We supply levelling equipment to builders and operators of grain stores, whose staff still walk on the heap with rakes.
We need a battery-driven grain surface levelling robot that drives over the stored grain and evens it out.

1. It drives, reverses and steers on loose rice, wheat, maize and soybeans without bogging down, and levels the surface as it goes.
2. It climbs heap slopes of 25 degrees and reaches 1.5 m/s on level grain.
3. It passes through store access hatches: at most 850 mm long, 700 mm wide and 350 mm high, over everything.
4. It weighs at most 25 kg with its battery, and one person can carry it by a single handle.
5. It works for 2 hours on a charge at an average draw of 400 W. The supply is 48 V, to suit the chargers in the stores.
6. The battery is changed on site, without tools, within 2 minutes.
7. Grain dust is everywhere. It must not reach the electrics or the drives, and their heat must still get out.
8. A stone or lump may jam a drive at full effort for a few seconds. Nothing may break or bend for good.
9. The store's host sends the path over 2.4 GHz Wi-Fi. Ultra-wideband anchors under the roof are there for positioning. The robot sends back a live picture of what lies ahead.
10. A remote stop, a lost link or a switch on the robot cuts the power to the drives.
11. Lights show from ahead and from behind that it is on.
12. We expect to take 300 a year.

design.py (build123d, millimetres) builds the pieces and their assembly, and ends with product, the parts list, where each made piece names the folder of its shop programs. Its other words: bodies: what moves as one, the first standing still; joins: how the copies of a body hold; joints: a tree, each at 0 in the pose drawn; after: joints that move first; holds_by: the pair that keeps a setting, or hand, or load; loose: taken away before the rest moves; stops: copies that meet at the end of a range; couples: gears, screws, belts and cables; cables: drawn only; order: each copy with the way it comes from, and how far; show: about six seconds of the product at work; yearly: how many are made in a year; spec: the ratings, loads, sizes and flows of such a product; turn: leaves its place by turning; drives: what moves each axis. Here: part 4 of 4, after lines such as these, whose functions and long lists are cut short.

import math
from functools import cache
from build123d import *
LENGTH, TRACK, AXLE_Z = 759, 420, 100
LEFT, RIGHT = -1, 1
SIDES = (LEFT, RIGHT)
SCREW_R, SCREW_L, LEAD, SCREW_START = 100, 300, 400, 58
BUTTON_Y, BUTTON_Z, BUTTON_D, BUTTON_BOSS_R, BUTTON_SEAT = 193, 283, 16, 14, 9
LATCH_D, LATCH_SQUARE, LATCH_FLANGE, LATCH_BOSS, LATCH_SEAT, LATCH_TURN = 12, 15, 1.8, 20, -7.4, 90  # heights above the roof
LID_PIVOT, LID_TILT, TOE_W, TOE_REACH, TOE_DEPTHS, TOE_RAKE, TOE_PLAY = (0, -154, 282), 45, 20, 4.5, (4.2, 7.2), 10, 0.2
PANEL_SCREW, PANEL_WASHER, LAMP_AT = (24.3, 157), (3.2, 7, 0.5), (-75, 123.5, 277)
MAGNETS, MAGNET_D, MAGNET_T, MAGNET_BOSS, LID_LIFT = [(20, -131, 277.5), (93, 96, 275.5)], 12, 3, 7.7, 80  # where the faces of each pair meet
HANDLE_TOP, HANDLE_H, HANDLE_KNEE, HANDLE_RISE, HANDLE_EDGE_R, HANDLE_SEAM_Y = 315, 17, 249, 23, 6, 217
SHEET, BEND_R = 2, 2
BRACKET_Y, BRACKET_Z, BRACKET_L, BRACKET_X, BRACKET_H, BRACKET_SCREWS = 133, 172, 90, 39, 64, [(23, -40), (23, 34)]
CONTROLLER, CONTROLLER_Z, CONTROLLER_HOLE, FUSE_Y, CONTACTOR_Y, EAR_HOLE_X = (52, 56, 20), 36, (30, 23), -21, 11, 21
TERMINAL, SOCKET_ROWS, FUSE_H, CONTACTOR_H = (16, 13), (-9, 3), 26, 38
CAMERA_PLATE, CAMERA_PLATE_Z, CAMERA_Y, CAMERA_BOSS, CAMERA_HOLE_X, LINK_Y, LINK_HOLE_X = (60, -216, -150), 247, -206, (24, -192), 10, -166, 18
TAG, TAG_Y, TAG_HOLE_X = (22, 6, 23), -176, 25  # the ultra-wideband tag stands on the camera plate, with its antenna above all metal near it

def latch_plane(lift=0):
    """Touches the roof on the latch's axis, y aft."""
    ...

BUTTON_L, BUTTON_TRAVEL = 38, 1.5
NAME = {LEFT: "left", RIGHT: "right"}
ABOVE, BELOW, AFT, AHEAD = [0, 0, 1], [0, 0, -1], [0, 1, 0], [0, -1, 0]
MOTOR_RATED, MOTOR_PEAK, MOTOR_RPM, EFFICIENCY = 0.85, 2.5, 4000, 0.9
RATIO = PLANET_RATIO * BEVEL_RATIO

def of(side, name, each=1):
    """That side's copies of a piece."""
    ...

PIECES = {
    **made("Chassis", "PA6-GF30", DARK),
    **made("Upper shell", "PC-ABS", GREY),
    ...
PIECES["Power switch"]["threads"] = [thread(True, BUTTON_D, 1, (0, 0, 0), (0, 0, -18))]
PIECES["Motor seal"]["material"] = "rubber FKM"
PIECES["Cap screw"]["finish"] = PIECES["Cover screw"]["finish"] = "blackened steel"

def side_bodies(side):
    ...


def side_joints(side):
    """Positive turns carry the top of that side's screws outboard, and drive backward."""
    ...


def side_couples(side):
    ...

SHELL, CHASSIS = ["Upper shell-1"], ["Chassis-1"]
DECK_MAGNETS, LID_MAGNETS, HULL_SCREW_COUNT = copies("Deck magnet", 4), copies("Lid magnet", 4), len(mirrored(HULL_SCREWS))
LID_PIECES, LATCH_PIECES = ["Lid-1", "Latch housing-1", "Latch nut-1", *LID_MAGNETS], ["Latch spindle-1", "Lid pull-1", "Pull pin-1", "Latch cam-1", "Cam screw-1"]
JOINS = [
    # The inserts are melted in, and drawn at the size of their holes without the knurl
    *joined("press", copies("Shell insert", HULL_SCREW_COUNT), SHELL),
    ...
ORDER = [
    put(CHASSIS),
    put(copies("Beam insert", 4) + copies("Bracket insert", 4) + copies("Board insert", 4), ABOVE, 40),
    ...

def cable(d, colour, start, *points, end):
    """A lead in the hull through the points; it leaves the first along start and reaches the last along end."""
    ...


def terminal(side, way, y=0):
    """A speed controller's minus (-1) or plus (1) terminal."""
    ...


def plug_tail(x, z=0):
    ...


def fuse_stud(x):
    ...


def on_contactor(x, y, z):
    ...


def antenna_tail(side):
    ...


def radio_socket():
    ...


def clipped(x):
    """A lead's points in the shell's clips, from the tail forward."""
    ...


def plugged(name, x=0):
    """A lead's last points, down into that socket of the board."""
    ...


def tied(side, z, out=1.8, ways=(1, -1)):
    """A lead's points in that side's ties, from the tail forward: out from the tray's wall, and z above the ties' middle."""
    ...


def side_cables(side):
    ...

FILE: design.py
# Rails: 48 V, 17 A rated and 44 A for seconds from the battery, through the 40 A fuse and the contactor to both speed controllers (6 mm2, then 4 mm2);
# 48 V, 0.3 A through the 1 A fuse to the control board and through the power switch to its converters, which make 12 V, 0.9 A and 3.3 V, 0.6 A.
# Each motor hangs on its speed controller by a phase cable (three 2.5 mm2 cores in a sleeve, 22 A peak) and a cable for Hall sensors and thermistor (5 V).
# CAN leads join each controller to the board, and the battery's protection board to the right controller; 120 ohms on the board terminate this short bus.
# The board's switched 12 V outputs feed the contactor's coil and both light strips; its 12 V and serial port feed the video link, and that the camera.
# Each of these four outputs has a PTC of its own (0.2 to 0.5 A), which trips under what tracks, plugs and choke bear.
# The left antenna serves the board's Wi-Fi, which takes the remote stop, and the right one the video link. The board's 3.3 V and second serial port feed the tag.
# The ultra-wideband tag and the board's attitude sensor locate the robot; anchors, the lidar that maps the grain and the host that plans the path belong to the store.
# The power switch, a remote stop, a lost link or a hot pack drops the contactor and so cuts both drives.
# Heat: the motors' flanges are bolted through the beam to the legs, which with cases and screws lie in the grain; the controllers' bracket stands on the heat sink.
# The shell's six leads to the board are held by it alone, and are long enough for it to be lifted by 120 while they are plugged in.
# The battery plug's four leads are fine-stranded and hang in loops behind the pack: 55 are to spare with the plug 30 up, so it can be laid on the deck.
# Power leads end in ring lugs and all others in polarised plugs, of another family or size for each voltage; only the battery's plug is drawn
CABLES = [
    cable(4.5, "red", AFT, plug_tail(-7), (21, 110, 271), (-19, 108, 272), (-32, 96, 251), (-15, 93, 228), (7, 107, 214), fuse_stud(10), end=BELOW),
    cable(4.5, "red", ABOVE, fuse_stud(-10), on_contactor(-1.5, -11.2, 7), end=[0.38, 0.92, 0]),
    cable(3.5, "black", AFT, plug_tail(7), (50, 101, 269), (49, 94, 237), (70, 92, 227), (84, 96, 246), (66, 111, 261), terminal(RIGHT, -1), end=BELOW),
    cable(3.5, "black", AFT, plug_tail(0), (41, 101, 269), (35, 99, 240), (23, 105, 228), (9, 114, 234), (-7, 115, 261), (-38, 115, 263), terminal(LEFT, -1, -2), end=BELOW),
    cable(3, "purple", AFT, plug_tail(0, 3.5), (44, 106, 276), (47, 100, 239), (47, 94, 203), (62, 95, 183), (79, 107, 195), (BRACKET_X + CONTROLLER[2] + 3, 116, BRACKET_Z + CONTROLLER_Z + SOCKET_ROWS[1]), end=[-1, 0, 0]),
    cable(2, "red", ABOVE, fuse_stud(0), (-6, 110, 226), (-28, 105, 244), (-58, 99, 243), (-76, 92, 228), (-80, 68, 215), *tied(LEFT, 3.2), (-79, -70, 214), (-68, -100, 218), (-47, -112, 211), *plugged("supply", -2), end=BELOW),
    cable(2, "black", ABOVE, terminal(LEFT, -1, 3), (-60, 115, 247), (-69, 104, 230), (-78.5, 74, 210), *tied(LEFT, 0.8), (-78.5, -70, 208), (-66, -98, 212), (-42, -109, 206), *plugged("supply", 2), end=BELOW),
    cable(3, "yellow", ABOVE, on_contactor(10, 0, 4), (13, 139, 236), (36, 132, 248), (66, 122, 240), (76, 100, 226), (79, 68, 211), *tied(RIGHT, 1.8), (79, -70, 210), (68, -100, 215), (46, -113, 209), *plugged("coil"), end=BELOW),
    cable(3, "red", AHEAD, (0, BUTTON_Y - 6.5, BUTTON_Z - BUTTON_L + 4), (-18, 171, 246), (-56, 164, 245), (-74, 134, 242), (-76, 100, 243), *clipped(-1.7), (-82, -94, 245), (-56, -116, 246), (-46, -150, 238), (-34, -150, 212), (-36, -110, 222), *plugged("switch"), end=BELOW),
    cable(2.5, "blue", BELOW, LAMP_AT, (-75, 118, 260), (-80, 98, 252), *clipped(1.7), (-80, -92, 251), (-52, -114, 253), (-38, -146, 246), (-26, -146, 220), (-24, -110, 226), *plugged("rear light"), end=BELOW),
    cable(2.5, "blue", [0.89, -0.46, 0], (-88, -224, 203.5), (-78, -229, 203.5), (-52, -226, 210), (-22, -196, 214), (8, -150, 208), (22, -116, 226), *plugged("nose light"), end=BELOW),
    cable(3, "grey", BELOW, (12, LINK_Y, CAMERA_PLATE_Z - 17), (18, -170, 206), (44, -168, 204), (52, -152, 236), (44, -122, 242), (36, -104, 218), *plugged("video"), end=BELOW),
    cable(2, "grey", AHEAD, (0, LINK_Y - 17, 235), (0, -188, 240), (0, -187, 253), (0, CAMERA_Y + 10, 264), end=AHEAD),
    cable(2, "white", BELOW, (6, TAG_Y - 9, CAMERA_PLATE_Z + SHEET + 7), (6, -186, 222), (2, -172, 198), (-6, -152, 210), (-8, -142, 244), (4, -122, 250), (11, -104, 220), *plugged("tag"), end=BELOW),
    cable(1.4, "black", BELOW, antenna_tail(LEFT), (-60, -152, 240), (-64, -154, 200), (-62, -172, 188), (-60, -182, 214), (-54, -182, 244), (-36, -178, 232), radio_socket(), end=BELOW),
    cable(1.4, "black", BELOW, antenna_tail(RIGHT), (48, -160, 250), (24, LINK_Y, CAMERA_PLATE_Z - 7), end=[-1, 0, 0]),
    *(lead for side in SIDES for lead in side_cables(side)),
]

product = {
    "name": "Grain surface levelling robot",
    "yearly": 300,
    "pieces": PIECES,
    "bodies": {"hull": CHASSIS, "lid": LID_PIECES, "latch": LATCH_PIECES, "button": ["Power button-1"], **side_bodies(LEFT), **side_bodies(RIGHT)},
    "joins": JOINS,
    "joints": [
        *side_joints(LEFT),
        *side_joints(RIGHT),
        {"name": "latch", "type": "hinge", "on": "lid", "moves": "latch", "at": list(latch_plane().origin), "axis": list(latch_plane().z_dir), "range": [0, LATCH_TURN], "holds_by": ["Latch housing-1", "Latch spindle-1"]},
        # Toe and latch lock the lid, and the magnets draw it onto its seal. Unlatched, its tail swings up until the toe is free, and it lifts away
        {"name": "lid", "type": "turn-slide", "on": "hull", "moves": "lid", "at": LID_PIVOT, "axis": ABOVE, "about": [1, 0, 0], "range": {"turn": [0, LID_TILT], "slide": [0, LID_LIFT]}, "after": {"latch": LATCH_TURN, "lid.turn": LID_TILT}, "loose": True},
        {"name": "button", "type": "slide", "on": "hull", "moves": "button", "at": [0, BUTTON_Y, BUTTON_Z], "axis": BELOW, "range": [0, BUTTON_TRAVEL]},
    ],
    "stops": [{"joint": "lid.turn", "at": 0, "between": [LID_MAGNETS[-1], DECK_MAGNETS[-1]]}],
    "couples": side_couples(LEFT) + side_couples(RIGHT),
    "drives": [
        {"joint": f"{NAME[side]} shaft", "by": of(side, "Motor") + of(side, "Rotor"), "rated": round(MOTOR_RATED * RATIO * EFFICIENCY, 1), "peak": round(MOTOR_PEAK * RATIO * EFFICIENCY, 1), "speed": 6 * MOTOR_RPM / RATIO}
        for side in SIDES
    ],
    "cables": CABLES,
    "order": ORDER,
    "show": [
        {"move": {"button": BUTTON_TRAVEL}, "seconds": 0.3},
        {"move": {"button": 0}, "light": True, "seconds": 0.3},
        {"move": {"left shaft": -720, "right shaft": -720}, "seconds": 2.4, "steady": True},
        {"move": {"left shaft": -1080, "right shaft": -360}, "seconds": 1.2, "steady": True},
        {"move": {"latch": LATCH_TURN}, "seconds": 0.5},
        {"move": {"lid.turn": LID_TILT}, "seconds": 0.8},
        {"move": {"lid.slide": LID_LIFT}, "seconds": 0.6},
    ],
    "spec": {
        "size": [TRACK + 2 * SCREW_R, LENGTH, HANDLE_TOP],
        "grams": 22500,
        "volts": 48,
        "watts": 400,
        "run_hours": 2,
        "loads": [{"on": "Handle-1", "newtons": 220, "way": AFT}, {"joint": "right shaft", "newton_metres": MOTOR_PEAK * RATIO * EFFICIENCY}],  # carried by the handle; a stalled screw
    },
}
